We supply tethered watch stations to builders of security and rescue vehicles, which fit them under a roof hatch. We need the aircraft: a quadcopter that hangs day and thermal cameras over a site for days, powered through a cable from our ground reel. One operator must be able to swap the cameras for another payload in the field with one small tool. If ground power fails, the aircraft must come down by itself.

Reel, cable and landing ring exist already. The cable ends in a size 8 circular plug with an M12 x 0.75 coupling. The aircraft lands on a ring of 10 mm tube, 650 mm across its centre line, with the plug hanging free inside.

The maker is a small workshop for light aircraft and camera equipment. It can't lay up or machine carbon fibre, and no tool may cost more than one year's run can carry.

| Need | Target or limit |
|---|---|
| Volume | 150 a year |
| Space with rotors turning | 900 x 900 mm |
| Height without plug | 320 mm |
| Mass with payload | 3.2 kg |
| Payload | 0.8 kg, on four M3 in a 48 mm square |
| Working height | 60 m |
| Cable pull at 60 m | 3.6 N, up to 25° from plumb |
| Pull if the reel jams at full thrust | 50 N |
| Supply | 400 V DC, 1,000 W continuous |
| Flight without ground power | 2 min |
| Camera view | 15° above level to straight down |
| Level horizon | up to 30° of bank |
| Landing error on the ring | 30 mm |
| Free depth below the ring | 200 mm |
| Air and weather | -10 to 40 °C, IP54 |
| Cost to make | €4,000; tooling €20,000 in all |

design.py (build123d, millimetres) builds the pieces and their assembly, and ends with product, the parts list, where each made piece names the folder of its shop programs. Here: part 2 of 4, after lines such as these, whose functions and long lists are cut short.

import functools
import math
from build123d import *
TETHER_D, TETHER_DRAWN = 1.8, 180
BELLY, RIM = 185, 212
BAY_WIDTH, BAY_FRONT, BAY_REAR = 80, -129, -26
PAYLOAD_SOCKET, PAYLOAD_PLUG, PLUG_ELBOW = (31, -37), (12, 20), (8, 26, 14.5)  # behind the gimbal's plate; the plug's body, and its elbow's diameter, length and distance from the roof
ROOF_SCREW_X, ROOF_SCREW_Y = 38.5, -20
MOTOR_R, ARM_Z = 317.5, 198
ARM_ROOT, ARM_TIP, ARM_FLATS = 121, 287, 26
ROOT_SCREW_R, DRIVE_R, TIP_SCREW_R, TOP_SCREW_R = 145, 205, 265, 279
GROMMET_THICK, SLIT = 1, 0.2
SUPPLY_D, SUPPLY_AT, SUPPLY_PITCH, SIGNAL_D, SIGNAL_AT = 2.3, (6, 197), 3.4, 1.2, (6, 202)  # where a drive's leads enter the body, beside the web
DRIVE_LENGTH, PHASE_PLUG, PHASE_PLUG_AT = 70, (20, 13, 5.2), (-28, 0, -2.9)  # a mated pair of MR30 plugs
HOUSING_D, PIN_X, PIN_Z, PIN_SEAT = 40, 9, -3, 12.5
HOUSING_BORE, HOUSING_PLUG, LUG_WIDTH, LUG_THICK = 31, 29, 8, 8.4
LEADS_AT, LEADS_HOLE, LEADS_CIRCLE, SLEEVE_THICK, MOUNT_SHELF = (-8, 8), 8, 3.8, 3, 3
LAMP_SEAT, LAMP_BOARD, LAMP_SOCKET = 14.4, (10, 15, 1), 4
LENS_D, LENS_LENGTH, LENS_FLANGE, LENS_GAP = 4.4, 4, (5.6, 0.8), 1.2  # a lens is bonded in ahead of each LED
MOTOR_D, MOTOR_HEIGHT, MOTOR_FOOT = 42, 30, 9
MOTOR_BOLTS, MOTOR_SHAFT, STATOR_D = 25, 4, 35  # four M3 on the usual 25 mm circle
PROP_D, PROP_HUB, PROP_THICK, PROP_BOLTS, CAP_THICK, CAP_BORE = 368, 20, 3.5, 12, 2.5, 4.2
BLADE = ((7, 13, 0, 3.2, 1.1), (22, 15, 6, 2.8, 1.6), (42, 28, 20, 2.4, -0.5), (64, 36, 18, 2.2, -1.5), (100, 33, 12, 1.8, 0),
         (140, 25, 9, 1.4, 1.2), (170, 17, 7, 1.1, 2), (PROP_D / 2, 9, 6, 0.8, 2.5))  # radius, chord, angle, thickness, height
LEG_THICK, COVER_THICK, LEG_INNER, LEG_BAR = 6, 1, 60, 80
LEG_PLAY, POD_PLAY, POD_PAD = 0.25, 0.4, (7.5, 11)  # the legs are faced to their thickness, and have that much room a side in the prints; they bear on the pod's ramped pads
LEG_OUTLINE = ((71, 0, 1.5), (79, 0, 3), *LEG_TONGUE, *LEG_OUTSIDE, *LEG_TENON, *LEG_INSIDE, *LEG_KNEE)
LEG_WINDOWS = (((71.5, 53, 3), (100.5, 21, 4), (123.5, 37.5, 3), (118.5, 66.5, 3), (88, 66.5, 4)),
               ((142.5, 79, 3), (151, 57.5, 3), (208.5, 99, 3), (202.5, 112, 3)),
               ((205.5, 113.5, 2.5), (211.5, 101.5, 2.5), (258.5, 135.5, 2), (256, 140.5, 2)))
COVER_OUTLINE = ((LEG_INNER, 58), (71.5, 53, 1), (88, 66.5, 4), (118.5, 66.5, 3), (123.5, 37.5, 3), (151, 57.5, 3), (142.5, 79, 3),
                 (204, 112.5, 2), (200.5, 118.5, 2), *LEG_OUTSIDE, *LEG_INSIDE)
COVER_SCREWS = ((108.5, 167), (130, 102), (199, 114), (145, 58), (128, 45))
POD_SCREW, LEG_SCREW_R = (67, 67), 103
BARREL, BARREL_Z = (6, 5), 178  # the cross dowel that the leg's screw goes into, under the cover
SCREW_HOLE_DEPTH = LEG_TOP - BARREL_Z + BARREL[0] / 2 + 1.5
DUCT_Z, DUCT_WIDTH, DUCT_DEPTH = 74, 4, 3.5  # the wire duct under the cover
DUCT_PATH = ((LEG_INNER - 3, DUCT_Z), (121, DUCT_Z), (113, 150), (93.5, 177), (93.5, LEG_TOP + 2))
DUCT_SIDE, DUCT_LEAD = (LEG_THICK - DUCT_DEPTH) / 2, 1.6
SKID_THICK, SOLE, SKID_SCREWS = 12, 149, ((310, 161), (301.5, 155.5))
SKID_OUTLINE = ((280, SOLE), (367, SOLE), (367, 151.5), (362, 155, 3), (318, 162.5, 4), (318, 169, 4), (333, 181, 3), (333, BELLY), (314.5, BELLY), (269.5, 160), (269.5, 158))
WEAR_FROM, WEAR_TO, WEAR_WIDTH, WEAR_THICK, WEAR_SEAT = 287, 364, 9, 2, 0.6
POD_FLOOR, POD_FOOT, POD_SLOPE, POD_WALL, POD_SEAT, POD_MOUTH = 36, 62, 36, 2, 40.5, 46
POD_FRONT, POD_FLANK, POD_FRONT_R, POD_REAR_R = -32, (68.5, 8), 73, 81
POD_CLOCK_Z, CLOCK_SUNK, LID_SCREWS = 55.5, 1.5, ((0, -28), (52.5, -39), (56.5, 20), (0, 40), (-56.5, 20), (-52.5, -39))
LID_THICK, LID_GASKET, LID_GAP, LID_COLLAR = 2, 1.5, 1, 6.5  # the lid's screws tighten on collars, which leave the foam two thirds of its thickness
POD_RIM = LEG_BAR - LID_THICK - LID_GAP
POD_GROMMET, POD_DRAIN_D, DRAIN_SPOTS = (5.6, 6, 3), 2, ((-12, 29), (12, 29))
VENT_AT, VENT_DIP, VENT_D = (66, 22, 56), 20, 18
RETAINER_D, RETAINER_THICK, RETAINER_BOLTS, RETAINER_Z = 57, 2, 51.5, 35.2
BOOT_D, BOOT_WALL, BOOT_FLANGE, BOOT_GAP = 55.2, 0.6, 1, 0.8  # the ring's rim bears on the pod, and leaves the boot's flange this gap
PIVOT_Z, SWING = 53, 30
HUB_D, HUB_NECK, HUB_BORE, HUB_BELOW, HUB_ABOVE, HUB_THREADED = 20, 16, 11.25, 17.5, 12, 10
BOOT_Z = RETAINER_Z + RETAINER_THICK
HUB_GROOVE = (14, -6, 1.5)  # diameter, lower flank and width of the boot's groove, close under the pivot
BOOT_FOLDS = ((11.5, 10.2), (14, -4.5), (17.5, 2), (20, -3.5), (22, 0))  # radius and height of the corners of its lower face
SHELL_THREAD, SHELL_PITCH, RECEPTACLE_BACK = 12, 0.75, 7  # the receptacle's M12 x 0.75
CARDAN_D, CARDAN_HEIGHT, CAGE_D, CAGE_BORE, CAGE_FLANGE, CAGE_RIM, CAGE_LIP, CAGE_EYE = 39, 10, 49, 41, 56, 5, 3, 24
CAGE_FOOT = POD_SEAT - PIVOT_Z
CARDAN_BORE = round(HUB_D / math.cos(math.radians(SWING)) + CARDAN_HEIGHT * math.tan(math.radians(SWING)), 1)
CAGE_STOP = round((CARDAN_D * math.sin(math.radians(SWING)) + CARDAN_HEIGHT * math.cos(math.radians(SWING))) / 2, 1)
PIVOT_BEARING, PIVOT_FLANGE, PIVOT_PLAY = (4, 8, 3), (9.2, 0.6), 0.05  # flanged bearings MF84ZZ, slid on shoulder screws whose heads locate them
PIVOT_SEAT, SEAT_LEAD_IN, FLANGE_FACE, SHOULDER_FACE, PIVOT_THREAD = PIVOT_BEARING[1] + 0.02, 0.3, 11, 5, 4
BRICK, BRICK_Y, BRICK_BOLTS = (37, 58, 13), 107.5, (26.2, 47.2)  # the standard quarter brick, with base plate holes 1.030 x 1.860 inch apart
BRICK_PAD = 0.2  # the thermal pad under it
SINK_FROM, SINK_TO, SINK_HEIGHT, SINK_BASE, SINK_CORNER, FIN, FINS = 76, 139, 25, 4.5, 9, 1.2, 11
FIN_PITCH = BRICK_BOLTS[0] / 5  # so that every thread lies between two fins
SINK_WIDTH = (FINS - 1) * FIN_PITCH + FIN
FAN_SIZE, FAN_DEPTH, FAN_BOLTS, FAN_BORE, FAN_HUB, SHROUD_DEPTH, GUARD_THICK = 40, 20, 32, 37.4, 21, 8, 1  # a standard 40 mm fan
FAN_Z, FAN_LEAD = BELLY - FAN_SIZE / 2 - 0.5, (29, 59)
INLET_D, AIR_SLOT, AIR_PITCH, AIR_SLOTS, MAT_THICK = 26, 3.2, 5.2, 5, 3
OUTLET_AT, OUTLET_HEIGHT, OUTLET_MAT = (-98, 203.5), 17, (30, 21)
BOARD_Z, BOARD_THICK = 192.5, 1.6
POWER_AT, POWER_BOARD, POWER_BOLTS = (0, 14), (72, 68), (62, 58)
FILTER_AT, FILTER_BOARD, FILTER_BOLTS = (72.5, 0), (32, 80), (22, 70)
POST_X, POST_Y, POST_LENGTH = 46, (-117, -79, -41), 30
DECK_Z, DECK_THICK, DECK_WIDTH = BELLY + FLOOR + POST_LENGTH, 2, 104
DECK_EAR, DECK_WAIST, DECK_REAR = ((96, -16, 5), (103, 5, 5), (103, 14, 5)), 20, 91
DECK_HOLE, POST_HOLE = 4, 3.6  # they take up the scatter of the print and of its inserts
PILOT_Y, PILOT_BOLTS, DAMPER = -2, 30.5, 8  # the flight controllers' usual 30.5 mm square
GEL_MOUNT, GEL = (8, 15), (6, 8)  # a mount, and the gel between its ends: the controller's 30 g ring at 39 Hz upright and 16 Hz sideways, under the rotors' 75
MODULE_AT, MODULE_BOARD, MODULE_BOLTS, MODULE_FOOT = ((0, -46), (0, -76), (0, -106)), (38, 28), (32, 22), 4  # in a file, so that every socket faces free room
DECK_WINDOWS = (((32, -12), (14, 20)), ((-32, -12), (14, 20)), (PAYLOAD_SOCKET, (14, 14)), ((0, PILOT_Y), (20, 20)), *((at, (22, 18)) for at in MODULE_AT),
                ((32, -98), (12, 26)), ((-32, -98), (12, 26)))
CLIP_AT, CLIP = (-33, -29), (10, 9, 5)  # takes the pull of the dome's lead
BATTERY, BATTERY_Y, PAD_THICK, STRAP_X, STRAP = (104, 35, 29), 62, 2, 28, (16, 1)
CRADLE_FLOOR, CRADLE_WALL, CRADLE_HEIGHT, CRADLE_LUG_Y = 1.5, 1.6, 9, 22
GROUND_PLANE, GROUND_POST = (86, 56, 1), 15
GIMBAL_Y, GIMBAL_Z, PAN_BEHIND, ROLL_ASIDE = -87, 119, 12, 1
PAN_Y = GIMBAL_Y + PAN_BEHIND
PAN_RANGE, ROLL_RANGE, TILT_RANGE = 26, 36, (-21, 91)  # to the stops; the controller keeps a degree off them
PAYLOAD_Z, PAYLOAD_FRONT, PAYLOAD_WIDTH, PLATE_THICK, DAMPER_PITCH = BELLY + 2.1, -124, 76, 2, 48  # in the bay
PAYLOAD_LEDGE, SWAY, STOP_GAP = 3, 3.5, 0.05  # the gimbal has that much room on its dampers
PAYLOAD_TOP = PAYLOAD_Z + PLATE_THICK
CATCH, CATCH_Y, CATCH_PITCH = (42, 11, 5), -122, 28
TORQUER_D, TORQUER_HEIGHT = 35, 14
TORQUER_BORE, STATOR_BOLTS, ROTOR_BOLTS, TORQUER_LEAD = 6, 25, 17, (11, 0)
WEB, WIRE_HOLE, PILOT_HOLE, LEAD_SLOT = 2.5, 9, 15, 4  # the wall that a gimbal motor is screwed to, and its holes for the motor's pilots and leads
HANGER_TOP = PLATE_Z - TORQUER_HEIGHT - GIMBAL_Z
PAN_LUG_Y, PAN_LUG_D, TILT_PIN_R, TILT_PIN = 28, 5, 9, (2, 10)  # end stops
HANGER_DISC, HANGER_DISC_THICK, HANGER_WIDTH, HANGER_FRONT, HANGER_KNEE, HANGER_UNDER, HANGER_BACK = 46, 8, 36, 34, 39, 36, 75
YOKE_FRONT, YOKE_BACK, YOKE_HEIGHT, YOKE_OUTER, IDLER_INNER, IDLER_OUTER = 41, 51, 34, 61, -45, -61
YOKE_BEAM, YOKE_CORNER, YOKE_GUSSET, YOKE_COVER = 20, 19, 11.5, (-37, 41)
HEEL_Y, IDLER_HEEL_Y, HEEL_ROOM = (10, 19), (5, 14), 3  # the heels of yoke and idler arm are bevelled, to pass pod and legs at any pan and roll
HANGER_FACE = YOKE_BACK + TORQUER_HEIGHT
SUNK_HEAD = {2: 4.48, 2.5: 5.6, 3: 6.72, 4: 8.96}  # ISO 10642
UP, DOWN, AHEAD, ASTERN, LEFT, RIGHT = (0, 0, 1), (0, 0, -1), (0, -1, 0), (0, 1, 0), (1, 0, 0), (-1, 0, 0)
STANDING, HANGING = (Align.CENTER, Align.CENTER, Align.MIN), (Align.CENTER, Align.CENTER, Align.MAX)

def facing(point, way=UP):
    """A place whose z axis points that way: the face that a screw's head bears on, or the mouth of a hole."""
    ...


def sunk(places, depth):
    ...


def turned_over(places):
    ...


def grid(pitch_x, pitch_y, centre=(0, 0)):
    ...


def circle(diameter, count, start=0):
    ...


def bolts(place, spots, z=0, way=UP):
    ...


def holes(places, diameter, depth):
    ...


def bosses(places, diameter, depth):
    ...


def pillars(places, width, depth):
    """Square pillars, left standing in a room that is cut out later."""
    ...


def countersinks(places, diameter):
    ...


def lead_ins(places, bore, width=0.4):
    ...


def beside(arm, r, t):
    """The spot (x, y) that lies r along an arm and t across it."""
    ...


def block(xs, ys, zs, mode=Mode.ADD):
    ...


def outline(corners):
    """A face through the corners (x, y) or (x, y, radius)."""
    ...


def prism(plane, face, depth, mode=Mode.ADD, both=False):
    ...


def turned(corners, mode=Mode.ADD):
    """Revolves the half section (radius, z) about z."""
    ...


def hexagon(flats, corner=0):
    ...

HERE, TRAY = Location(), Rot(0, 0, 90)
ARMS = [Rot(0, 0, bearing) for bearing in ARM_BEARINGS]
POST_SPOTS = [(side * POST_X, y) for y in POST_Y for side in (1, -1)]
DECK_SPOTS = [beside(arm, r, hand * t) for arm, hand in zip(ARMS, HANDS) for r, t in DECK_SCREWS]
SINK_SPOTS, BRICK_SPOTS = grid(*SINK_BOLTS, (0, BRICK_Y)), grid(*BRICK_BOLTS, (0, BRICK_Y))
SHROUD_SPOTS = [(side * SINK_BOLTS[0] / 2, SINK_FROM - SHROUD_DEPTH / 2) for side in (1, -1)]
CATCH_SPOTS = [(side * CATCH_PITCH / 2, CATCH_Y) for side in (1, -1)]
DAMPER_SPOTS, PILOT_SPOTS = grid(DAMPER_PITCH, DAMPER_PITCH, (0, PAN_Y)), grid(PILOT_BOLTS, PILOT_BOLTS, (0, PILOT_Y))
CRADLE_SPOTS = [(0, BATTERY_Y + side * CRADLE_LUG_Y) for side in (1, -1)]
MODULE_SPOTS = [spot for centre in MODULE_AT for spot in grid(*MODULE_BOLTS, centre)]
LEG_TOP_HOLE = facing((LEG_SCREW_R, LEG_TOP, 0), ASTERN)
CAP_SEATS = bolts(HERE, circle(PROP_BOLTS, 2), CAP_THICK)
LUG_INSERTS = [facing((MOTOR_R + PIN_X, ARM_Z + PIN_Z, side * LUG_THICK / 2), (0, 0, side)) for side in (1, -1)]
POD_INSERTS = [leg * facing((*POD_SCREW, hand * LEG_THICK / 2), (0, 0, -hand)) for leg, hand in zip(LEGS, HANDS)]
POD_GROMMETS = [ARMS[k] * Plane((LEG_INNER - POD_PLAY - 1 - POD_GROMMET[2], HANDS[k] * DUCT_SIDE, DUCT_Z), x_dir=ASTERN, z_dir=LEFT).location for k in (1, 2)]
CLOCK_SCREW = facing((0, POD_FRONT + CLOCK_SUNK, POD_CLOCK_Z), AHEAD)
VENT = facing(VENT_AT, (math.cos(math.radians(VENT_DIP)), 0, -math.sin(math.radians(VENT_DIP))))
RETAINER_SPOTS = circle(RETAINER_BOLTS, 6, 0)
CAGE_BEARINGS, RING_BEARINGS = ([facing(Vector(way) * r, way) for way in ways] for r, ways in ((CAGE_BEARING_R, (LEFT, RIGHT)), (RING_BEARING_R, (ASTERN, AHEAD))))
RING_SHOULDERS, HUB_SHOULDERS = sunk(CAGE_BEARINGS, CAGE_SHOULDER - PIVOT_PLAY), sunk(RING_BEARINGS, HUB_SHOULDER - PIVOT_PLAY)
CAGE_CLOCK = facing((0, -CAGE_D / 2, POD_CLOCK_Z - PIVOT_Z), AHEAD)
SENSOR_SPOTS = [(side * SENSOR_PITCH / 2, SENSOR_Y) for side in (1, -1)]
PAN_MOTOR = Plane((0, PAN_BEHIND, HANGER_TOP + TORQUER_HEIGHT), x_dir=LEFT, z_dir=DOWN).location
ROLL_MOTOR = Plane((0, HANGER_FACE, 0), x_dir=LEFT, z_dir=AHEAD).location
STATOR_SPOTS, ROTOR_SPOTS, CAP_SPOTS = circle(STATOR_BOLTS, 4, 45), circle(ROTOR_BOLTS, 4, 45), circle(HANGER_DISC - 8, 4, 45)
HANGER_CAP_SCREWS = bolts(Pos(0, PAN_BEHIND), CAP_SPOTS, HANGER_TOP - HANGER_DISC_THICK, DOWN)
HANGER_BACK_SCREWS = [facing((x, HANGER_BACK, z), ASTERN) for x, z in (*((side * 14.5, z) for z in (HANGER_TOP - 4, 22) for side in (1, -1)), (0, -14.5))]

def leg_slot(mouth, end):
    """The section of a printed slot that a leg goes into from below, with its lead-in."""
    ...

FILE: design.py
def make_lead_sleeve():
    # Shuts the motor's floor; slit, so that it goes round the three leads behind their plug, and bedded in sealant
    with BuildPart() as sleeve:
        with BuildSketch():
            Circle(LEADS_HOLE / 2 - 0.05)
            with PolarLocations(LEADS_CIRCLE / 2, 3, 90):
                Circle(SUPPLY_D / 2, mode=Mode.SUBTRACT)
                Rectangle(LEADS_HOLE, SLIT, align=(Align.MIN, Align.CENTER), mode=Mode.SUBTRACT)
        extrude(amount=SLEEVE_THICK)
    return sleeve.part


def make_lamp_board():
    # Behind the nose of the motor housing
    with BuildPart() as board:
        Box(*LAMP_BOARD, align=STANDING)
    return board.part


def make_lamp_lens():
    flange, thick = LENS_FLANGE
    with BuildPart() as lens:
        turned([(0, 0), (flange / 2, 0), (flange / 2, thick), (LENS_D / 2, thick), (LENS_D / 2, LENS_LENGTH, LENS_D / 2 - 0.1), (0, LENS_LENGTH)])
    return lens.part


def make_motor_base():
    radius = MOTOR_D / 2
    with BuildPart() as base:
        turned([(5.5, 0), (radius - 2.5, 0), (radius, 5), (radius, MOTOR_FOOT), (radius - 1.2, MOTOR_FOOT), (radius - 1.2, 5.3), (radius - 3, 2), (7, 2), (7, 24), (5.5, 24)])
        bosses(bolts(HERE, circle(MOTOR_BOLTS, 4), 5.5), 6, 4)
        holes(bolts(HERE, circle(MOTOR_BOLTS, 4), 5.5), 3, 5.5)
        holes([facing((*LEADS_AT, 2))], LEADS_HOLE, 2)
        for k in range(4):  # cooling windows
            with BuildSketch(Plane(Rot(0, 0, 90 * k) * Plane.YZ.offset(15.6).location)):
                with Locations((0, 4.6)):
                    RectangleRounded(24, 5, 2)
            extrude(amount=10, mode=Mode.SUBTRACT)
    return base.part


def wound_stator(bore, diameter, low, high, overhang):
    """Twelve teeth with their coils."""
    with BuildPart() as stator:
        with Locations((0, 0, low)):
            Cylinder(diameter / 2, high - low, align=STANDING)
            with PolarLocations(diameter / 2, 12, 15):
                Box(diameter / 2.4, 1, high - low, align=STANDING, mode=Mode.SUBTRACT)
        length, width = diameter * 0.2, diameter * 0.13
        with BuildSketch(Plane.YZ.offset(diameter / 2 - 1.2 - length), mode=Mode.PRIVATE) as section:
            with Locations((0, (low + high) / 2)):
                RectangleRounded(width, high - low + 2 * overhang, min(overhang, width / 2 - 0.2))
        coil = extrude(section.sketch, amount=length, mode=Mode.PRIVATE)
        add([Rot(0, 0, 30 * k) * coil for k in range(12)])
        Cylinder(bore / 2, 3 * high, mode=Mode.SUBTRACT)
    return stator.part


def make_motor_stator():
    # Laminations 35 x 12
    return wound_stator(14, STATOR_D, 10, 22, 3)


def magnet_ring(inner, thick, low, high):
    """Fourteen magnets."""
    with Locations((0, 0, low)):
        with PolarLocations(inner + thick / 2, 14):
            Box(thick, inner * 0.36, high - low, align=STANDING)


def make_motor_bell():
    radius, seat = MOTOR_D / 2, MOTOR_HEIGHT
    with BuildPart() as bell:
        turned([(0, 0.4), (MOTOR_SHAFT / 2, 0.4), (MOTOR_SHAFT / 2, 24.2), (4, 24.2), (4, 25.5), (radius - 3.5, 25.5), (radius - 1.3, 22.5), (radius - 1.3, MOTOR_FOOT + 0.5),
                (radius, MOTOR_FOOT + 0.5), (radius, 23.5), (radius - 1.8, 25), (radius - 1.8, seat - 2.5), (radius - 3.3, seat - 1), (PROP_HUB / 2, seat - 1), (PROP_HUB / 2, seat), (MOTOR_SHAFT / 2, seat),
                (MOTOR_SHAFT / 2, seat + 5), (0, seat + 5)])
        magnet_ring(STATOR_D / 2 + 0.4, 1.9, 10, 22)
        with BuildSketch(Plane.XY.offset(24.5)):  # air windows between five spokes
            with PolarLocations(radius - 7.5, 5):
                RectangleRounded(6, 12, 2.8)
        extrude(amount=6, mode=Mode.SUBTRACT)
        for k in range(5):  # and slots in the band round them
            with BuildSketch(Plane(Rot(0, 0, 72 * k) * Plane.YZ.offset(radius - 6).location)):
                with Locations((0, 26.3)):
                    SlotOverall(15, 2.6)
            extrude(amount=6, mode=Mode.SUBTRACT)
        holes(bolts(HERE, circle(PROP_BOLTS, 2), seat), 3, 4.5)
    return bell.part


def make_ring(bore, diameter, height):
    with BuildPart() as ring:
        Cylinder(diameter / 2, height, align=STANDING)
        Cylinder(bore / 2, height, align=STANDING, mode=Mode.SUBTRACT)
    return ring.part


def make_propeller(hand):
    """Hand 1 lifts when it turns anticlockwise, seen from above."""
    with BuildPart() as blade:
        for radius, chord, angle, thick, height in BLADE:
            with BuildSketch(Plane(Plane.YZ.offset(radius).location * Pos(0, height) * Rot(0, 0, hand * angle))):
                with BuildLine():
                    ThreePointArc((-chord / 2, 0), (0, 0.7 * thick), (chord / 2, 0))
                    ThreePointArc((chord / 2, 0), (0, -0.3 * thick), (-chord / 2, 0))
                make_face()
        loft()
    with BuildPart() as propeller:
        Cylinder(PROP_HUB / 2, PROP_THICK, align=STANDING)
        add([blade.part, Rot(0, 0, 180) * blade.part])
        holes([facing((0, 0, PROP_THICK))], MOTOR_SHAFT + 0.05, PROP_THICK)
        holes(bolts(HERE, circle(PROP_BOLTS, 2), PROP_THICK + 1), 3.2, PROP_THICK + 2)
        with Locations((0, 0, PROP_THICK)):
            Cylinder(PROP_HUB / 2 + 0.5, 2, align=STANDING, mode=Mode.SUBTRACT)
    return propeller.part


def make_propeller_cap():
    with BuildPart() as cap:
        turned([(CAP_BORE / 2, 0), (PROP_HUB / 2, 0), (PROP_HUB / 2, CAP_THICK), (CAP_BORE / 2, CAP_THICK)])
        holes(CAP_SEATS, 3.2, CAP_THICK)
    return cap.part


def make_motor_drive():
    # Its heat spreader lies in paste on the arm's lower flat, and stops against the motor housing's plug; its leads are potted in
    outer = ARM_TIP - HOUSING_PLUG - DRIVE_R
    ends = (outer - DRIVE_LENGTH, outer)
    with BuildPart() as drive:
        block(ends, (-6.5, 6.5), (0, 4))
        block(ends, (-8.5, 8.5), (4, 14))
        chamfer(drive.edges().filter_by(Axis.X).group_by(Axis.Z)[-1], 1.5)
        holes([facing((0, 0, 0), DOWN)], 3, 6)
    return drive.part


def make_phase_plug():
    # Lies over the housing's gutter on the motor's slack leads, and comes up with the motor; its contacts are greased
    with BuildPart() as plug:
        Box(*PHASE_PLUG)
        fillet(plug.edges().filter_by(Axis.X), 2.5)
    return plug.part


# ---------------------------------------------------------------- legs

def duct_line():
    with BuildLine() as line:
        FilletPolyline(*DUCT_PATH, radius=12)
    return line.line


def make_leg(hand):
    with BuildSketch() as duct:
        with BuildLine():
            add(duct_line())
            offset(amount=DUCT_WIDTH / 2, side=Side.BOTH)
        make_face()
    with BuildPart() as leg:
        with BuildSketch():
            add(outline(LEG_OUTLINE))
            for window in LEG_WINDOWS:
                add(outline(window), mode=Mode.SUBTRACT)
            with Locations(*COVER_SCREWS):
                Circle(1.5, mode=Mode.SUBTRACT)
            with Locations(*SKID_SCREWS):
                Circle(1.8, mode=Mode.SUBTRACT)
            with Locations(POD_SCREW):
                Circle(2.15, mode=Mode.SUBTRACT)
        extrude(amount=LEG_THICK / 2, both=True)
        prism(Plane.XY.offset(-hand * LEG_THICK / 2), duct.sketch, DUCT_DEPTH, Mode.SUBTRACT, both=True)
        holes([facing((LEG_SCREW_R, BARREL_Z, -hand * LEG_THICK / 2), (0, 0, -hand))], *BARREL)
        holes([LEG_TOP_HOLE], 3.2, SCREW_HOLE_DEPTH)
    return leg.part


def make_cross_dowel():
    with BuildPart() as dowel:
        Cylinder(BARREL[0] / 2 - 0.05, BARREL[1], align=HANGING)
        Box(0.8, BARREL[0], 0.6, align=HANGING, mode=Mode.SUBTRACT)
        holes([facing((0, BARREL[0] / 2, -LEG_THICK / 2), ASTERN)], 3, BARREL[0])
    return dowel.part


def make_leg_cover():
    with BuildPart() as cover:
        prism(Plane.XY, outline(COVER_OUTLINE), COVER_THICK)
        holes(bolts(HERE, COVER_SCREWS, COVER_THICK), 2.2, COVER_THICK)
        holes(bolts(HERE, [POD_SCREW], COVER_THICK), 4.3, COVER_THICK)
    return cover.part


def wear_plan(play=0):
    return outline([(x, y, 2 + play) for x, y in grid(WEAR_TO - WEAR_FROM + 2 * play, WEAR_WIDTH + 2 * play, ((WEAR_FROM + WEAR_TO) / 2, 0))])

def make_skid():
    """It straddles the leg's tongue from above; its lug goes up into the motor housing."""
    lug_x, lug_y = MOTOR_R + PIN_X, ARM_Z + PIN_Z
    with BuildPart() as skid:
        prism(Plane.XY, outline(SKID_OUTLINE), SKID_THICK / 2, both=True)
        chamfer([edge for edge in skid.edges().filter_by(Plane.XY) if SOLE < edge.center().Y < BELLY and edge.center().X > 280], 1.4)
        prism(Plane.XY, outline([(lug_x - LUG_WIDTH / 2, BELLY), (lug_x + LUG_WIDTH / 2, BELLY), (lug_x + LUG_WIDTH / 2, lug_y + 4.5, 4), (lug_x - LUG_WIDTH / 2, lug_y + 4.5, 4)]), LUG_THICK / 2, both=True)
        holes(LUG_INSERTS[:1], 4, LUG_THICK)
        prism(Plane.XY, outline([(260, 140), (315.2, 140), (315.2, 159), (312.2, 168.3), (300, 174.3), (260, 152)]), LEG_THICK / 2 + LEG_PLAY, Mode.SUBTRACT, both=True)
        prism(Plane((WEAR_FROM, 0, 0), x_dir=DOWN, z_dir=LEFT), leg_slot(SOLE + WEAR_SEAT, SOLE + 2), 315.2 - WEAR_FROM, Mode.SUBTRACT)
        prism(Plane.XZ.offset(-SOLE), wear_plan(0.2), WEAR_SEAT, Mode.SUBTRACT, both=True)
        holes(bolts(HERE, SKID_SCREWS, SKID_THICK / 2), 3.7, SKID_THICK)
        for side in (1, -1):
            countersinks(bolts(HERE, SKID_SCREWS, side * SKID_THICK / 2, (0, 0, side)), SUNK_HEAD[2.5])
    return skid.part


def make_wear_strip():
    with BuildPart() as strip:
        prism(Plane.XY, wear_plan(), WEAR_THICK)
    return strip.part


def make_sleeve_nut():
    with BuildPart() as nut:
        turned([(0, 0), (2.8, 0), (1.75, -1.05), (1.75, -9.5), (1.25, -9.5), (1.25, -1.5), (0, -1.5)])
        prism(Plane.XY, hexagon(1.5), -1, Mode.SUBTRACT)
    return nut.part


# ---------------------------------------------------------------- pod and tether joint

def pod_plan():
    inner, back, front = LEG_INNER - POD_PLAY, LEG_THICK / 2 + POD_PLAY, LEG_THICK / 2 + COVER_THICK + POD_PLAY
    nose = [beside(ARMS[0], inner, -front), beside(ARMS[0], inner, back), beside(ARMS[0], POD_FRONT_R, back)]
    tail = [beside(ARMS[1], POD_REAR_R, -back), beside(ARMS[1], inner, -back), beside(ARMS[1], inner, front)]
    with BuildSketch() as plan:
        with BuildLine():
            Polyline(*nose)
            ThreePointArc(nose[-1], POD_FLANK, tail[0])
            Polyline(*tail)
            mirror(about=Plane.YZ)
            ThreePointArc(nose[0], (0, POD_FRONT), (-nose[0][0], nose[0][1]))
            Line(tail[-1], (-tail[-1][0], tail[-1][1]))
        make_face()
    return plan.sketch


def pod_hull(inset, floor):
    slope, reach = math.radians(POD_SLOPE), 100
    foot = POD_FOOT / 2 + (floor - POD_FLOOR) / math.tan(slope) - inset / math.sin(slope)
    with BuildPart() as hull:
        with BuildSketch(Plane.XY.offset(floor)):
            add(pod_plan())
            if inset:
                offset(amount=-inset)
        extrude(amount=POD_RIM - floor)
        if not inset:  # the legs spring over these pads by the print's scatter
            with Locations(*POD_INSERTS):
                Cone(POD_PAD[1] / 2, POD_PAD[0] / 2, POD_PLAY + 0.1, align=HANGING)
        turned([(0, floor), (foot, floor), (reach, floor + (reach - foot) * math.tan(slope)), (0, 2 * LEG_BAR)], Mode.INTERSECT)
    return hull.part


def make_pod():
    # The seat of the cage, the pads and pillars for the inserts
    lid_seats, (width, height, thick) = bolts(HERE, LID_SCREWS, POD_RIM), POD_GROMMET
    with BuildPart() as room:
        add(pod_hull(POD_WALL, POD_SEAT))
        pillars(POD_INSERTS, 11, 10)
        pillars(lid_seats[1:], 9, LEG_BAR)
        pillars(sunk(POD_GROMMETS, -thick - 1), width + 4, thick + 2)
        block((-5.5, 5.5), (POD_FRONT, -CAGE_D / 2), (POD_CLOCK_Z - 6, LEG_BAR), Mode.SUBTRACT)
    with BuildPart() as pod:
        add(pod_hull(0, POD_FLOOR))
        bosses([VENT], VENT_D, 30)
        add(room.part, mode=Mode.SUBTRACT)
        holes([VENT], 6.2, 30)
        holes([facing((0, 0, POD_SEAT))], POD_MOUTH, POD_SEAT)
        holes([facing((0, 0, BOOT_Z + BOOT_GAP))], RETAINER_D + 0.6, 5)
        holes(bolts(HERE, RETAINER_SPOTS, POD_SEAT), 2.4, 5)
        holes(POD_INSERTS, 5, 7.5)
        bosses(sunk(lid_seats, -LID_GAP), LID_COLLAR, LID_GAP)
        holes(sunk(lid_seats, -LID_GAP), 4, LID_GAP + 6)
        holes(bolts(HERE, DRAIN_SPOTS, POD_SEAT), POD_DRAIN_D, POD_SEAT - POD_FLOOR)
        holes([CLOCK_SCREW], 4.4, 9)
        countersinks([CLOCK_SCREW], SUNK_HEAD[4])
        holes(turned_over([CLOCK_SCREW]), SUNK_HEAD[4], CLOCK_SUNK + 1)
        with Locations(*POD_GROMMETS):  # notches, open to the rim
            Box(width, height, thick, align=STANDING, mode=Mode.SUBTRACT)
            with Locations((0, -DUCT_LEAD, thick / 2)):
                Box(DUCT_WIDTH, height, 4 * thick, align=(Align.CENTER, Align.MIN, Align.CENTER), mode=Mode.SUBTRACT)
    return pod.part


def make_pod_lid():
    # Shuts the pod from above
    with BuildPart() as lid:
        prism(Plane.XY, pod_plan(), LID_THICK)
        holes(bolts(HERE, LID_SCREWS, LID_THICK), 3.4, LID_THICK)
    return lid.part


def make_lid_gasket():
    # Lines the lid, and is squeezed on the pod's rim
    with BuildPart() as gasket:
        prism(Plane.XY, pod_plan(), LID_GASKET)
        holes(bolts(HERE, LID_SCREWS, LID_GASKET), LID_COLLAR + 0.2, LID_GASKET)
    return gasket.part


def make_pod_grommet():
    # Slit, so that it goes round a pair of leads, and dropped into its notch with them
    width, height, thick = POD_GROMMET
    with BuildPart() as grommet:
        with BuildSketch():
            Rectangle(width, height)
            SlotOverall(2 * DUCT_LEAD + 0.1, DUCT_LEAD, mode=Mode.SUBTRACT)
            Rectangle(SLIT, height, align=(Align.CENTER, Align.MIN), mode=Mode.SUBTRACT)
        extrude(amount=thick)
    return grommet.part


def make_vent():
    with BuildPart() as vent:
        turned([(0, -7), (3, -7), (3, 0), (6, 0), (6, 2.5, 1), (0, 2.5)])
    return vent.part


def retainer_section():
    rim, top = BOOT_D / 2 + 0.3, RETAINER_THICK + BOOT_GAP
    return [(RETAINER_D / 2, 0), (RETAINER_D / 2, top), (rim, top), (rim, RETAINER_THICK), (POD_MOUTH / 2, RETAINER_THICK), (POD_MOUTH / 2, 0)]


def make_retaining_ring():
    with BuildPart() as ring:
        turned(retainer_section())
        seats = bolts(HERE, RETAINER_SPOTS, 0, DOWN)
        holes(seats, 2.2, RETAINER_THICK)
        countersinks(seats, SUNK_HEAD[2])
    return ring.part


def boot_faces():
    root, flank, width = HUB_GROOVE
    bead, low, bend = root / 2 - 0.5, PIVOT_Z + flank + 0.05 - BOOT_Z, 0.6
    corners = [Vector(spot) for spot in ((HUB_NECK / 2 + 0.5, BOOT_FOLDS[0][1]), *BOOT_FOLDS, (POD_MOUTH / 2, 0))]
    runs = [(b - a).normalized() for a, b in zip(corners, corners[1:])]
    lower, upper = [], []
    for corner, before, after in zip(corners[1:], runs, runs[1:]):
        trough = before.cross(after).Z > 0
        above = corner + Vector(-before.Y - after.Y, before.X + after.X) * BOOT_WALL / (1 + before.dot(after))
        lower.append((corner.X, corner.Y, bend + BOOT_WALL * trough))
        upper.append((above.X, above.Y, bend + BOOT_WALL * (not trough)))
    r, z = corners[0].X, corners[0].Y
    return ([(bead, low), (r, low), (r + 0.5, z), *lower, (BOOT_D / 2, 0)],
            [(bead, low + width - 0.1), (r, low + width - 0.1), (r + 0.5, z + BOOT_WALL), *upper, (POD_MOUTH / 2, BOOT_WALL), (POD_MOUTH / 2 + 0.3, BOOT_FLANGE), (BOOT_D / 2, BOOT_FLANGE)])


def make_boot():
    lower, upper = boot_faces()
    with BuildPart() as boot:
        turned([*lower, *upper[::-1]])
        holes(bolts(HERE, RETAINER_SPOTS, BOOT_FLANGE), 2.4, BOOT_FLANGE)
    return boot.part


def bearing_seats(places):
    """Each place is the outer face of a flanged bearing."""
    flanges = sunk(places, PIVOT_FLANGE[1])
    holes(turned_over(flanges), FLANGE_FACE, 4)
    holes(flanges, PIVOT_SEAT, 5)
    lead_ins(flanges, PIVOT_SEAT, SEAT_LEAD_IN)


def shoulder_seats(places):
    holes(turned_over(places), SHOULDER_FACE, 1)
    holes(places, 3, 5)


def make_cardan_cage():
    # Holds the ring's two bearings, and its lip stops the ring
    rim, top = CAGE_FOOT + CAGE_RIM, CAGE_STOP + CAGE_LIP
    with BuildPart() as cage:
        turned([(CAGE_BORE / 2, CAGE_FOOT), (CAGE_FLANGE / 2, CAGE_FOOT), (CAGE_FLANGE / 2, rim), (CAGE_D / 2, rim), (CAGE_D / 2, top), (CAGE_EYE / 2, top),
                (CAGE_EYE / 2, CAGE_STOP), (CAGE_BORE / 2, CAGE_STOP)])
        holes(bolts(HERE, RETAINER_SPOTS, CAGE_FOOT, DOWN), 2, CAGE_RIM + 1)
        holes(bolts(HERE, SENSOR_SPOTS, top), 2, CAGE_LIP)
        bearing_seats(CAGE_BEARINGS)
        holes([CAGE_CLOCK], 4, 6)
    return cage.part


def make_cardan_ring():
    # Holds the hub's two bearings, and its bore stops the hub
    with BuildPart() as ring:
        turned([(CARDAN_BORE / 2, -CARDAN_HEIGHT / 2), (CARDAN_D / 2, -CARDAN_HEIGHT / 2), (CARDAN_D / 2, CARDAN_HEIGHT / 2), (CARDAN_BORE / 2, CARDAN_HEIGHT / 2)])
        bearing_seats(RING_BEARINGS)
        shoulder_seats(RING_SHOULDERS)
    return ring.part


def make_pivot_outer_ring():
    (_, diameter, width), (flange, thick) = PIVOT_BEARING, PIVOT_FLANGE
    with BuildPart() as ring:
        turned([(2.62, 0.2), (3.4, 0.2), (3.4, 0), (diameter / 2, 0), (diameter / 2, width - thick), (flange / 2, width - thick), (flange / 2, width), (3.4, width), (3.4, width - 0.2),
                (2.62, width - 0.2)])
    return ring.part


def make_shoulder_screw(shoulder):
    journal, tip = PIVOT_BEARING[0] / 2 - 0.005, -shoulder - PIVOT_THREAD
    with BuildPart() as screw:
        turned([(0, tip), (1.2, tip), (1.5, tip + 0.3), (1.5, -shoulder), (journal - 0.2, -shoulder), (journal, 0.2 - shoulder), (journal, 0), (3, 0), (3, 2, 0.3), (0, 2)])
        prism(Plane.XY.offset(2), hexagon(2), -1.5, Mode.SUBTRACT)
    return screw.part


def make_tether_hub():
    # Takes the receptacle's M12 x 0.75 and the boot's inner rim
    with BuildPart() as hub:
        root, flank, width = HUB_GROOVE
        turned([(SHELL_THREAD / 2, -HUB_BELOW), (HUB_NECK / 2 - 0.5, -HUB_BELOW), (HUB_NECK / 2, 0.5 - HUB_BELOW), (HUB_NECK / 2, flank), (root / 2, flank), (root / 2, flank + width),
                (HUB_D / 2, flank + width), (HUB_D / 2, HUB_ABOVE), (HUB_BORE / 2, HUB_ABOVE), (HUB_BORE / 2, HUB_THREADED - HUB_BELOW), (SHELL_THREAD / 2, HUB_THREADED - HUB_BELOW)])
        shoulder_seats(HUB_SHOULDERS)
    return hub.part


def make_hub_potting():
    # Fills the hub's bore round the leads, from the receptacle's back to the brim
    with BuildPart() as potting:
        with Locations((0, 0, HUB_ABOVE)):
            Cylinder(HUB_BORE / 2, HUB_ABOVE + HUB_BELOW - RECEPTACLE_BACK, align=HANGING)
        with GridLocations(DUCT_LEAD + 0.1, 0, 2, 1):
            Cylinder(DUCT_LEAD / 2, 2 * HUB_BELOW, mode=Mode.SUBTRACT)
    return potting.part


def make_receptacle():
    """Size 8 circular shell, M12 x 0.75 at both ends."""
    with BuildPart() as receptacle:
        turned([(0, RECEPTACLE_BACK), (4, RECEPTACLE_BACK), (4, 6), (SHELL_THREAD / 2, 6), (SHELL_THREAD / 2, -9), (4.5, -9), (4.5, -3), (0, -3)])
        prism(Plane.XY, hexagon(15), -1.5)
    return receptacle.part


def make_tether_plug():
    with BuildPart() as plug:
        turned([(0, 5), (4.4, 5), (4.4, 0), (SHELL_THREAD / 2, 0), (SHELL_THREAD / 2, 5), (8.3, 5), (8.8, 4.5), (8.8, -7), (8.3, -7.5), (6.5, -7.5), (6.5, -26), (7.2, -26),
                (7.2, -29), (5, -29), (5, -38), (3.8, -38), (3.8, -41.5), (0, -41.5)])
        with BuildSketch(Plane.XZ):
            with Locations((0, -33)):
                SlotOverall(21, 6.5)
        extrude(amount=3.5, both=True)
        heads = [facing((x, -5.5, -33), AHEAD) for x in (7.3, -7.3)]
        bosses(heads, 4.5, 10.5)
        for head in heads:
            prism(Plane(head), hexagon(2), -1.2, Mode.SUBTRACT)
    return plug.part


def make_plug_sleeve():
    with BuildPart() as sleeve:
        Cylinder(1.9, 13, align=HANGING)
    return sleeve.part


def make_tether():
    with BuildPart() as tether:
        Cylinder(TETHER_D / 2, TETHER_DRAWN, align=HANGING)
    return tether.part


def make_angle_sensor():
    # Reads the magnet on the hub
    with BuildPart() as sensor:
        block((-10, 10), (-4, 4), (0, 1.6))
        block((-3, 3), (-3.5, 3.5), (1.6, 5.6))
        holes(bolts(HERE, [(x, 0) for x, _ in SENSOR_SPOTS], 1.6), 2.2, 1.6)
    return sensor.part


# ---------------------------------------------------------------- converter and cooling

def sink_section():
    """The extrusion's corners (x, z), its base up."""
    corners = [(SINK_WIDTH / 2, 0), (-SINK_WIDTH / 2, 0)]
    for k in range(FINS):
        x = -SINK_WIDTH / 2 + k * FIN_PITCH
        corners += [(x, -SINK_BASE)] * (k > 0) + [(x, -SINK_HEIGHT), (x + FIN, -SINK_HEIGHT)] + [(x + FIN, -SINK_BASE)] * (k < FINS - 1)
    return corners


def make_heat_sink():
    with BuildPart() as sink:
        prism(Plane.XZ.offset(-SINK_TO), outline(sink_section()), SINK_TO - SINK_FROM)
        split(bisect_by=Plane((0, SINK_TO - SINK_CORNER, -SINK_HEIGHT), z_dir=(0, 1, -1)), keep=Keep.BOTTOM)
        holes(bolts(HERE, SINK_SPOTS + BRICK_SPOTS), 3, SINK_BASE)
    return sink.part


def make_thermal_pad():
    # Softens as it warms, and fills the gap between the converter's base plate and the sink's extruded face
    with BuildPart() as pad:
        Box(*BRICK[:2], BRICK_PAD, align=STANDING)
        holes(bolts(HERE, grid(*BRICK_BOLTS), BRICK_PAD), 3.4, BRICK_PAD)
    return pad.part


def make_converter():
    # The standard quarter brick
    with BuildPart() as brick:
        Box(*BRICK, align=STANDING)
        with Locations(*[(math.copysign(BRICK[0] / 2, x), math.copysign(BRICK[1] / 2, y), 4) for x, y in grid(*BRICK_BOLTS)]):
            Box(18, 18, BRICK[2], align=STANDING, mode=Mode.SUBTRACT)
        holes(bolts(HERE, grid(*BRICK_BOLTS), 4), 3.2, 4)
        block((-9, 9), (-22, -14), (BRICK[2], BRICK[2] + 7))  # 24 V terminals
        block((6, 14), (8, 16), (BRICK[2], BRICK[2] + 7))  # 400 V socket
    return brick.part


def make_fan_shroud():
    # Leads the fan's air into the fins; the fan stands on z = 0
    top, half = BELLY - FAN_Z, FAN_SIZE / 2
    ear = SINK_WIDTH / 2 + 1
    with BuildPart() as shroud:
        prism(Plane.XY, outline([(-half, -half, 4), (half, -half, 4), (half, top - 18), (ear, top - 10), (ear, top), (-ear, top), (-ear, top - 10), (-half, top - 18)]), -SHROUD_DEPTH)
        holes([HERE], FAN_BORE, SHROUD_DEPTH - 1.6)
        with BuildSketch():
            Circle(FAN_BORE / 2)
            with Locations((0, top - SINK_HEIGHT)):
                Rectangle(FAN_SIZE, FAN_SIZE, align=(Align.CENTER, Align.MIN), mode=Mode.INTERSECT)
        extrude(amount=-SHROUD_DEPTH, mode=Mode.SUBTRACT)
        holes(bolts(HERE, grid(FAN_BOLTS, FAN_BOLTS)), 4, 6)
        holes([facing((x, top, -SHROUD_DEPTH / 2), ASTERN) for x, _ in SHROUD_SPOTS], 4, 6.5)
    return shroud.part


def make_fan_frame(size, depth, pitch, bore, hub):
    with BuildPart() as frame:
        with BuildSketch(Plane.XY, Plane.XY.offset(0.8 * depth)):
            RectangleRounded(size, size, 3.5)
        extrude(amount=0.2 * depth)
        Cylinder(size / 2 - 0.2, depth, align=STANDING)
        bosses(bolts(HERE, grid(pitch, pitch), depth), min(6.5, size - pitch - 0.5), depth)
        Cylinder(bore / 2, depth, align=STANDING, mode=Mode.SUBTRACT)
        Cylinder(hub / 2, 2, align=STANDING)
        with PolarLocations((bore + hub) / 4, 3, 30):
            Box((bore - hub) / 2 + 0.8, 2.5, 2, align=STANDING)
        holes(bolts(HERE, grid(pitch, pitch), depth), 3.5, depth)
    return frame.part


def make_fan_rotor(depth, bore, hub):
    with BuildPart() as blade:
        for radius, angle in ((hub / 2 - 2.5, 60), (bore / 2 - 1.5, 50)):
            with BuildSketch(Plane.YZ.offset(radius)):
                with Locations(Pos(0, depth / 2 + 1) * Rot(0, 0, angle)):
                    Rectangle(0.75 * depth - 2, 0.8)
        loft()
    with BuildPart() as rotor:
        turned([(0, 2.4), (hub / 2, 2.4), (hub / 2, depth - 1, 1), (0, depth - 1)])
        add([Rot(0, 0, 360 / 7 * k) * blade.part for k in range(7)])
    return rotor.part


def make_inlet_mat():
    # Open-cell foam keeps dust and spray out of the hull
    return make_disc(INLET_D - 0.4, MAT_THICK)


def make_outlet_mat():
    # The same foam, over the slots in the payload bay's walls
    with BuildPart() as mat:
        with BuildSketch():
            RectangleRounded(*OUTLET_MAT, 2)
        extrude(amount=MAT_THICK)
    return mat.part


def make_fan_guard():
    with BuildPart() as guard:
        with BuildSketch():
            RectangleRounded(FAN_SIZE, FAN_SIZE, 3.5)
            for outer, inner in ((18, 13.5), (12, 7.5)):
                with BuildSketch(mode=Mode.SUBTRACT):
                    Circle(outer)
                    Circle(inner, mode=Mode.SUBTRACT)
                    Rectangle(FAN_SIZE, 1.5, mode=Mode.SUBTRACT)
                    Rectangle(1.5, FAN_SIZE, mode=Mode.SUBTRACT)
            with Locations(*grid(FAN_BOLTS, FAN_BOLTS)):
                Circle(1.7, mode=Mode.SUBTRACT)
        extrude(amount=GUARD_THICK)
    return guard.part


# ---------------------------------------------------------------- boards, deck and battery

def bare_board(size, pitch):
    with BuildPart() as board:
        with BuildSketch():
            Rectangle(*size)
            with Locations(*grid(*pitch)):
                Circle(1.6, mode=Mode.SUBTRACT)
        extrude(amount=BOARD_THICK)
    return board.part


def make_power_board():
    return bare_board(POWER_BOARD, POWER_BOLTS)


def make_filter_board():
    return bare_board(FILTER_BOARD, FILTER_BOLTS)


def make_deck():
    # Carries flight controller, network boards and battery, and ties the four arms' sockets together
    half, front, ear = DECK_WIDTH / 2, POST_Y[0] - 6, [(*beside(ARMS[1], r, t), radius) for r, t, radius in DECK_EAR]
    flank = [(half, DECK_WAIST, 8), *ear, (half, DECK_REAR, 5)]
    side = [(half, front, 5), *((x, -y, radius) for x, y, radius in reversed(flank)), *flank]
    with BuildPart() as deck:
        with BuildSketch():
            add(outline([*side, *((-x, y, radius) for x, y, radius in reversed(side))]))
            for (x, y), size in DECK_WINDOWS:
                with Locations((x, y)):
                    RectangleRounded(*size, 4, mode=Mode.SUBTRACT)
            with Locations(*grid(2 * STRAP_X, BATTERY[1] + STRAP[1], (0, BATTERY_Y))):
                SlotOverall(STRAP[0] + 4, 3.2, mode=Mode.SUBTRACT)
            with Locations(*DECK_SPOTS):
                Circle(DECK_HOLE / 2, mode=Mode.SUBTRACT)
            with Locations(*POST_SPOTS):
                Circle(POST_HOLE / 2, mode=Mode.SUBTRACT)
            with Locations(*PILOT_SPOTS, *CRADLE_SPOTS):
                Circle(1.6, mode=Mode.SUBTRACT)
            with Locations(*MODULE_SPOTS):
                Circle(1.35, mode=Mode.SUBTRACT)
        extrude(amount=DECK_THICK)
    return deck.part


def make_flight_controller():
    with BuildPart() as pilot:
        with BuildSketch():
            RectangleRounded(40, 40, 3)
            with Locations(*grid(PILOT_BOLTS, PILOT_BOLTS)):
                Circle(1.6, mode=Mode.SUBTRACT)
        extrude(amount=2)
        block((-10, 10), (-10, 10), (2, 14))  # the sensors' shield
        for side in (1, -1):
            block((side * 14, side * 20), (-11, 11), (2, 7))
            block((-11, 11), (side * 14, side * 20), (2, 7))
    return pilot.part


def make_module(chip):
    # A network board on four tapped pillars, with a socket on each short side
    top = MODULE_FOOT + 1.6
    with BuildPart() as module:
        block((-MODULE_BOARD[0] / 2, MODULE_BOARD[0] / 2), (-MODULE_BOARD[1] / 2, MODULE_BOARD[1] / 2), (MODULE_FOOT, top))
        bosses(bolts(HERE, grid(*MODULE_BOLTS), MODULE_FOOT), 5, MODULE_FOOT)
        holes(bolts(HERE, grid(*MODULE_BOLTS), top), 2.5, top)
        with Locations((0, 0, top)):
            Box(*chip, align=STANDING)
        for side in (1, -1):
            block((side * (MODULE_BOARD[0] / 2 - 6), side * MODULE_BOARD[0] / 2), (-7, 7), (top, top + 5))
    return module.part


def make_battery():
    with BuildPart() as battery:
        Box(*BATTERY, align=STANDING)
        fillet(battery.edges().filter_by(Axis.X), 3)
    return battery.part


def make_battery_cradle():
    # Locates the battery on its pad
    length, width = BATTERY[0] + 0.6, BATTERY[1] + 0.6
    lugs = [(x, y - BATTERY_Y) for x, y in CRADLE_SPOTS]
    with BuildPart() as cradle:
        with BuildSketch():
            RectangleRounded(length + 2 * CRADLE_WALL, width + 2 * CRADLE_WALL, 2)
            with Locations(*lugs):
                Circle(4)
            with Locations(*grid(2 * STRAP_X, BATTERY[1] + 3.8)):  # gaps for the straps
                Rectangle(STRAP[0] + 4, 4, mode=Mode.SUBTRACT)
        extrude(amount=CRADLE_HEIGHT)
        block((-length / 2, length / 2), (-width / 2, width / 2), (CRADLE_FLOOR, CRADLE_HEIGHT), Mode.SUBTRACT)
        holes(bolts(HERE, lugs, 0, DOWN), 4, 6)
    return cradle.part


def make_battery_pad():
    with BuildPart() as pad:
        with BuildSketch():
            RectangleRounded(BATTERY[0] - 4, BATTERY[1] - 4, 3)
        extrude(amount=PAD_THICK)
    return pad.part


def make_battery_strap():
    height = BATTERY[2] + PAD_THICK + CRADLE_FLOOR + DECK_THICK
    with BuildPart() as strap:
        with BuildSketch(Plane.YZ):
            with Locations((0, height / 2)):
                add(outline([(x, y, 3 + STRAP[1] if y > 0 else STRAP[1]) for x, y in grid(BATTERY[1] + 2 * STRAP[1], height + 2 * STRAP[1])]))
                add(outline([(x, y, 3) if y > 0 else (x, y) for x, y in grid(BATTERY[1], height)]), mode=Mode.SUBTRACT)
        extrude(amount=STRAP[0] / 2, both=True)
    return strap.part


def make_ground_plane():
    # Under the satellite receiver
    with BuildPart() as plate:
        with BuildSketch():
            RectangleRounded(*GROUND_PLANE[:2], 8)
            with Locations((ROOF_SCREW_X, 0), (-ROOF_SCREW_X, 0)):
                Circle(1.7, mode=Mode.SUBTRACT)
        extrude(amount=GROUND_PLANE[2])
    return plate.part


def make_satellite_receiver():
    with BuildPart() as receiver:
        block((-20, 20), (-20, 20), (0, 7))
        block((-12.5, 12.5), (-12.5, 12.5), (7, 11))  # patch aerial
    return receiver.part


def make_panel_socket(thread, length, diameter, height):
    """A capped panel socket: the cap stands on z = 0, the thread goes down through the panel."""
    with BuildPart() as socket:
        turned([(0, -length), (thread / 2, -length), (thread / 2, 0), (diameter / 2, 0), (diameter / 2, height * 0.3), (diameter / 2 - 0.6, height * 0.3), (diameter / 2 - 0.6, height * 0.4),
                (diameter / 2, height * 0.4), (diameter / 2, height, 1), (0, height)])
    return socket.part


def make_payload_socket():
    # The socket's flange stands on z = 0, with the elbow plug in it
    (body, height), (elbow, length, off) = PAYLOAD_PLUG, PLUG_ELBOW
    with BuildPart() as socket:
        turned([(0, -7), (5, -7), (5, 0), (7, 0), (7, 1.5), (body / 2, 1.5), (body / 2, height, 1), (0, height)])
        bosses([facing((length, 0, off), LEFT)], elbow, length)
    return socket.part


def make_lead_clip():
    # The lead is pressed in under its tongue
    length, width, height = CLIP
    with BuildPart() as clip:
        Box(*CLIP, align=STANDING)
        block((-length / 2, length / 2), (-1.7, 1.7), (2.2, 3.8), Mode.SUBTRACT)
        block((-length / 2, length / 2), (0, width / 2), (2.6, 3.4), Mode.SUBTRACT)
    return clip.part


def make_nut(thread, flats, height):
    with BuildPart() as nut:
        prism(Plane.XY, hexagon(flats), height)
        holes([facing((0, 0, height))], thread, height)
    return nut.part


def make_damper():
    with BuildPart() as damper:
        turned([(1.5, 0), (4, 0), (4, 1), (3.4, DAMPER / 2, 5), (4, DAMPER - 1), (4, DAMPER), (1.5, DAMPER), (1.5, DAMPER - 3.5), (0, DAMPER - 3.5), (0, 3.5), (1.5, 3.5)])
    return damper.part


def make_gel_mount():
    (diameter, height), (waist, free) = GEL_MOUNT, GEL
    end = (height - free) / 2
    flank = [(0, end), (1.5, end), (1.5, 0), (diameter / 2, 0), (diameter / 2, end), (waist / 2, end)]
    with BuildPart() as mount:
        turned([*flank, *((r, height - z) for r, z in reversed(flank))])
    return mount.part


# ---------------------------------------------------------------- gimbal

def make_payload_plate():
    # The pan motor passes through it, and the flanks of the notch behind stop the hanger's lug
    rear, stop, aside = BAY_REAR - 0.3, Rot(0, 0, 90 - PAN_RANGE), -PAN_LUG_D / 2 - STOP_GAP
    flank = [beside(stop, 10, aside), (*beside(stop, PAN_LUG_Y + PAN_LUG_D / 2 + 2 * SWAY, aside), 2)]
    with BuildPart() as plate:
        with BuildSketch():
            add(outline([(x, y, 6) for x, y in grid(PAYLOAD_WIDTH, rear - PAYLOAD_FRONT, (0, (rear + PAYLOAD_FRONT) / 2))]))
            with Locations(*DAMPER_SPOTS):
                Circle(1.6, mode=Mode.SUBTRACT)
            with Locations(*[(x, y - 2) for x, y in CATCH_SPOTS]):
                SlotCenterToCenter(4, 3.4, rotation=90, mode=Mode.SUBTRACT)
            with Locations((0, PAN_Y)):
                Circle(TORQUER_D / 2 + SWAY, mode=Mode.SUBTRACT)
                add(outline([*flank, *((-x, y, *radius) for x, y, *radius in reversed(flank))]), mode=Mode.SUBTRACT)
        extrude(amount=PLATE_THICK)
    return plate.part


def make_payload_catch():
    with BuildPart() as catch:
        Box(*CATCH, align=HANGING)
        chamfer(catch.edges().group_by(Axis.Z)[0], 1)
        holes(bolts(HERE, [(x, 0) for x, _ in CATCH_SPOTS]), 3.4, CATCH[2])
    return catch.part


def stator_opening():
    """Takes the pilot of a gimbal motor's base; the motor's plugs pass it, and their leads slide into the slot."""
    with BuildSketch() as opening:
        Circle(PILOT_HOLE / 2)
        SlotCenterPoint((TORQUER_LEAD[0] / 2, 0), TORQUER_LEAD, LEAD_SLOT)
    return opening.sketch


def make_gimbal_plate():
    # Stands on four dampers, and the pan motor hangs from it
    with BuildPart() as plate:
        with BuildSketch():
            RectangleRounded(DAMPER_PITCH + 9, DAMPER_PITCH + 9, 4.5)
            add(stator_opening(), mode=Mode.SUBTRACT)
            with Locations(*grid(DAMPER_PITCH, DAMPER_PITCH)):
                Circle(1.6, mode=Mode.SUBTRACT)
            with Locations(*STATOR_SPOTS):
                Circle(1.35, mode=Mode.SUBTRACT)
        extrude(amount=PLATE_THICK)
    return plate.part

def make_torquer_base():
    with BuildPart() as base:
        pilot = PILOT_HOLE / 2 - 0.1
        turned([(6, -1), (pilot - 0.3, -1), (pilot, -0.7), (pilot, 0), (TORQUER_D / 2, 0), (TORQUER_D / 2, 4), (10.6, 4), (10.6, 3.2), (7, 3.2), (7, 9.5), (6, 9.5)])
        holes(bolts(HERE, STATOR_SPOTS, 4), 2.5, 4)
    return base.part


def make_torquer_stator():
    return wound_stator(14, 28, 5.3, 8.8, 0.8)


def make_torquer_bell():
    radius, bore, pilot, top = TORQUER_D / 2, TORQUER_BORE / 2, WIRE_HOLE / 2 - 0.1, TORQUER_HEIGHT + WEB
    with BuildPart() as bell:
        turned([(bore, 0.4), (4, 0.4), (4, 10), (radius - 1.5, 10), (radius - 1.5, 4.4), (radius, 4.4), (radius, TORQUER_HEIGHT - 0.5), (radius - 0.5, TORQUER_HEIGHT),
                (pilot, TORQUER_HEIGHT), (pilot, top - 0.4), (pilot - 0.4, top), (bore + 0.5, top), (bore, top - 0.5)])
        magnet_ring(14.4, 1.7, 5, 9.5)
        holes(bolts(HERE, ROTOR_SPOTS, TORQUER_HEIGHT), 2.5, 4)
    return bell.part


def rotor_seat(motor):
    """Screw holes and the hole for the pilot in the web that a gimbal motor's bell stands on."""
    holes(bolts(motor, ROTOR_SPOTS, TORQUER_HEIGHT + WEB), 2.8, WEB)
    holes(bolts(motor, [(0, 0)], TORQUER_HEIGHT + WEB), WIRE_HOLE, WEB)


def stator_seat(motor):
    holes(bolts(motor, STATOR_SPOTS), 2.8, WEB)
    prism(Plane(motor), stator_opening(), -WEB, Mode.SUBTRACT)


def hanger_back(inset=0):
    """The hanger seen from behind."""
    half = HANGER_WIDTH / 2 - inset
    with BuildSketch() as back:
        add(outline([(-half, 0), (half, 0), (half, HANGER_TOP - inset, 2), (-half, HANGER_TOP - inset, 2)]))
        Circle(half)
    return back.sketch


def make_gimbal_hanger():
    # Hollow for the controller and the wires; the lug on its top stops the pan, and the rib under it the roll; dew drains from its foot
    under_disc, roll = HANGER_TOP - HANGER_DISC_THICK, math.radians(ROLL_RANGE)
    rib = (YOKE_BEAM / 2 + STOP_GAP + HANGER_WIDTH / 2 * math.sin(roll)) / math.cos(roll)
    with BuildPart() as room:
        prism(Plane.XZ.offset(-HANGER_BACK), hanger_back(2), HANGER_BACK - HANGER_FRONT)
        prism(Plane.YZ, outline([(HANGER_BACK, -HANGER_WIDTH), (HANGER_BACK, HANGER_TOP), (HANGER_FRONT + 2, HANGER_TOP), (HANGER_FRONT + 2, under_disc), (HANGER_KNEE + 1.2, HANGER_UNDER + 2),
                                 (HANGER_FACE + WEB, HANGER_UNDER + 2), (HANGER_FACE + WEB, -HANGER_WIDTH)]), HANGER_WIDTH, Mode.INTERSECT, both=True)
        pillars(HANGER_BACK_SCREWS, 7, HANGER_BACK)
        for side in (1, -1):  # ribs along the leg
            block((side * 13, side * HANGER_WIDTH), (HANGER_FACE, HANGER_BACK), (9, HANGER_UNDER + 2), Mode.SUBTRACT)
    with BuildPart() as hanger:
        prism(Plane.XZ.offset(-HANGER_BACK), hanger_back(), HANGER_BACK)
        prism(Plane.YZ, outline([(HANGER_BACK, -HANGER_WIDTH), (HANGER_BACK, HANGER_TOP), (PAN_BEHIND, HANGER_TOP), (PAN_BEHIND, under_disc), (HANGER_FRONT, under_disc), (HANGER_KNEE, HANGER_UNDER, 3),
                                 (HANGER_FACE, HANGER_UNDER, 3), (HANGER_FACE, -HANGER_WIDTH)]), HANGER_WIDTH, Mode.INTERSECT, both=True)
        bosses([facing((0, PAN_BEHIND, HANGER_TOP))], HANGER_DISC, HANGER_DISC_THICK)
        bosses([facing((0, PAN_BEHIND + PAN_LUG_Y, PAYLOAD_TOP + 2 - GIMBAL_Z))], PAN_LUG_D, PAYLOAD_TOP + 2 - GIMBAL_Z - HANGER_TOP)
        block((-HANGER_WIDTH / 2, HANGER_WIDTH / 2), (YOKE_FRONT + 3, YOKE_BACK - 2), (rib, HANGER_UNDER))
        add(room.part, mode=Mode.SUBTRACT)
        holes([facing((0, PAN_BEHIND, HANGER_TOP - WEB))], 30, HANGER_DISC_THICK)
        block((-4, 4), (PAN_BEHIND, HANGER_FRONT + 4), (under_disc + 1, HANGER_TOP - WEB), Mode.SUBTRACT)
        rotor_seat(PAN_MOTOR)
        stator_seat(ROLL_MOTOR)
        holes(HANGER_CAP_SCREWS + HANGER_BACK_SCREWS, 1.7, 6.5)
        holes([facing((side * 5, HANGER_BACK - 4, -HANGER_WIDTH / 2), DOWN) for side in (1, -1)], 2, 4.5)
    return hanger.part


def cover(face, spots):
    """Each of the gimbal's covers is bedded in sealant."""
    with BuildPart() as plate:
        prism(Plane.XY, face, COVER_THICK)
        holes(bolts(HERE, spots, COVER_THICK), 2.5, COVER_THICK)
    return plate.part


def make_hanger_cap():
    with BuildSketch() as disc:
        Circle(HANGER_DISC / 2 - 1.5)
    return cover(disc.sketch, CAP_SPOTS)


def make_hanger_cover():
    return cover(hanger_back(), [(place.position.X, place.position.Z) for place in HANGER_BACK_SCREWS])


def yoke_side(inset=0):
    """The yoke's motor arm, seen from the side (y, z): it tapers from the motor to the beam."""
    radius, back, half = YOKE_HEIGHT / 2 - inset, YOKE_BACK - YOKE_CORNER - 2 * inset, YOKE_BEAM / 2 - inset
    touch = math.atan2(half, back) + math.acos(radius / math.hypot(half, back))
    y, z = radius * math.cos(touch), radius * math.sin(touch)
    with BuildSketch() as side:
        with BuildLine():
            Polyline((y, -z), (back, -half), (back, half), (y, z))
            ThreePointArc((y, z), (-radius, 0), (y, -z))
        make_face()
    return side.sketch


def heel_relief(side, wall=0):
    """What pod and legs sweep of the heel on that side of the yoke, at the end of the roll."""
    top, (start, full) = LEG_BAR + HEEL_ROOM + wall - GIMBAL_Z, [y - wall for y in (HEEL_Y if side > 0 else IDLER_HEEL_Y)]
    with BuildPart(mode=Mode.PRIVATE) as relief:
        prism(Plane.YZ, outline([(start, top - 16), (full, top), (YOKE_BACK + 1, top), (YOKE_BACK + 1, top - 16)]), side * YOKE_OUTER)
    return Rot(0, -side * ROLL_RANGE, 0) * relief.part
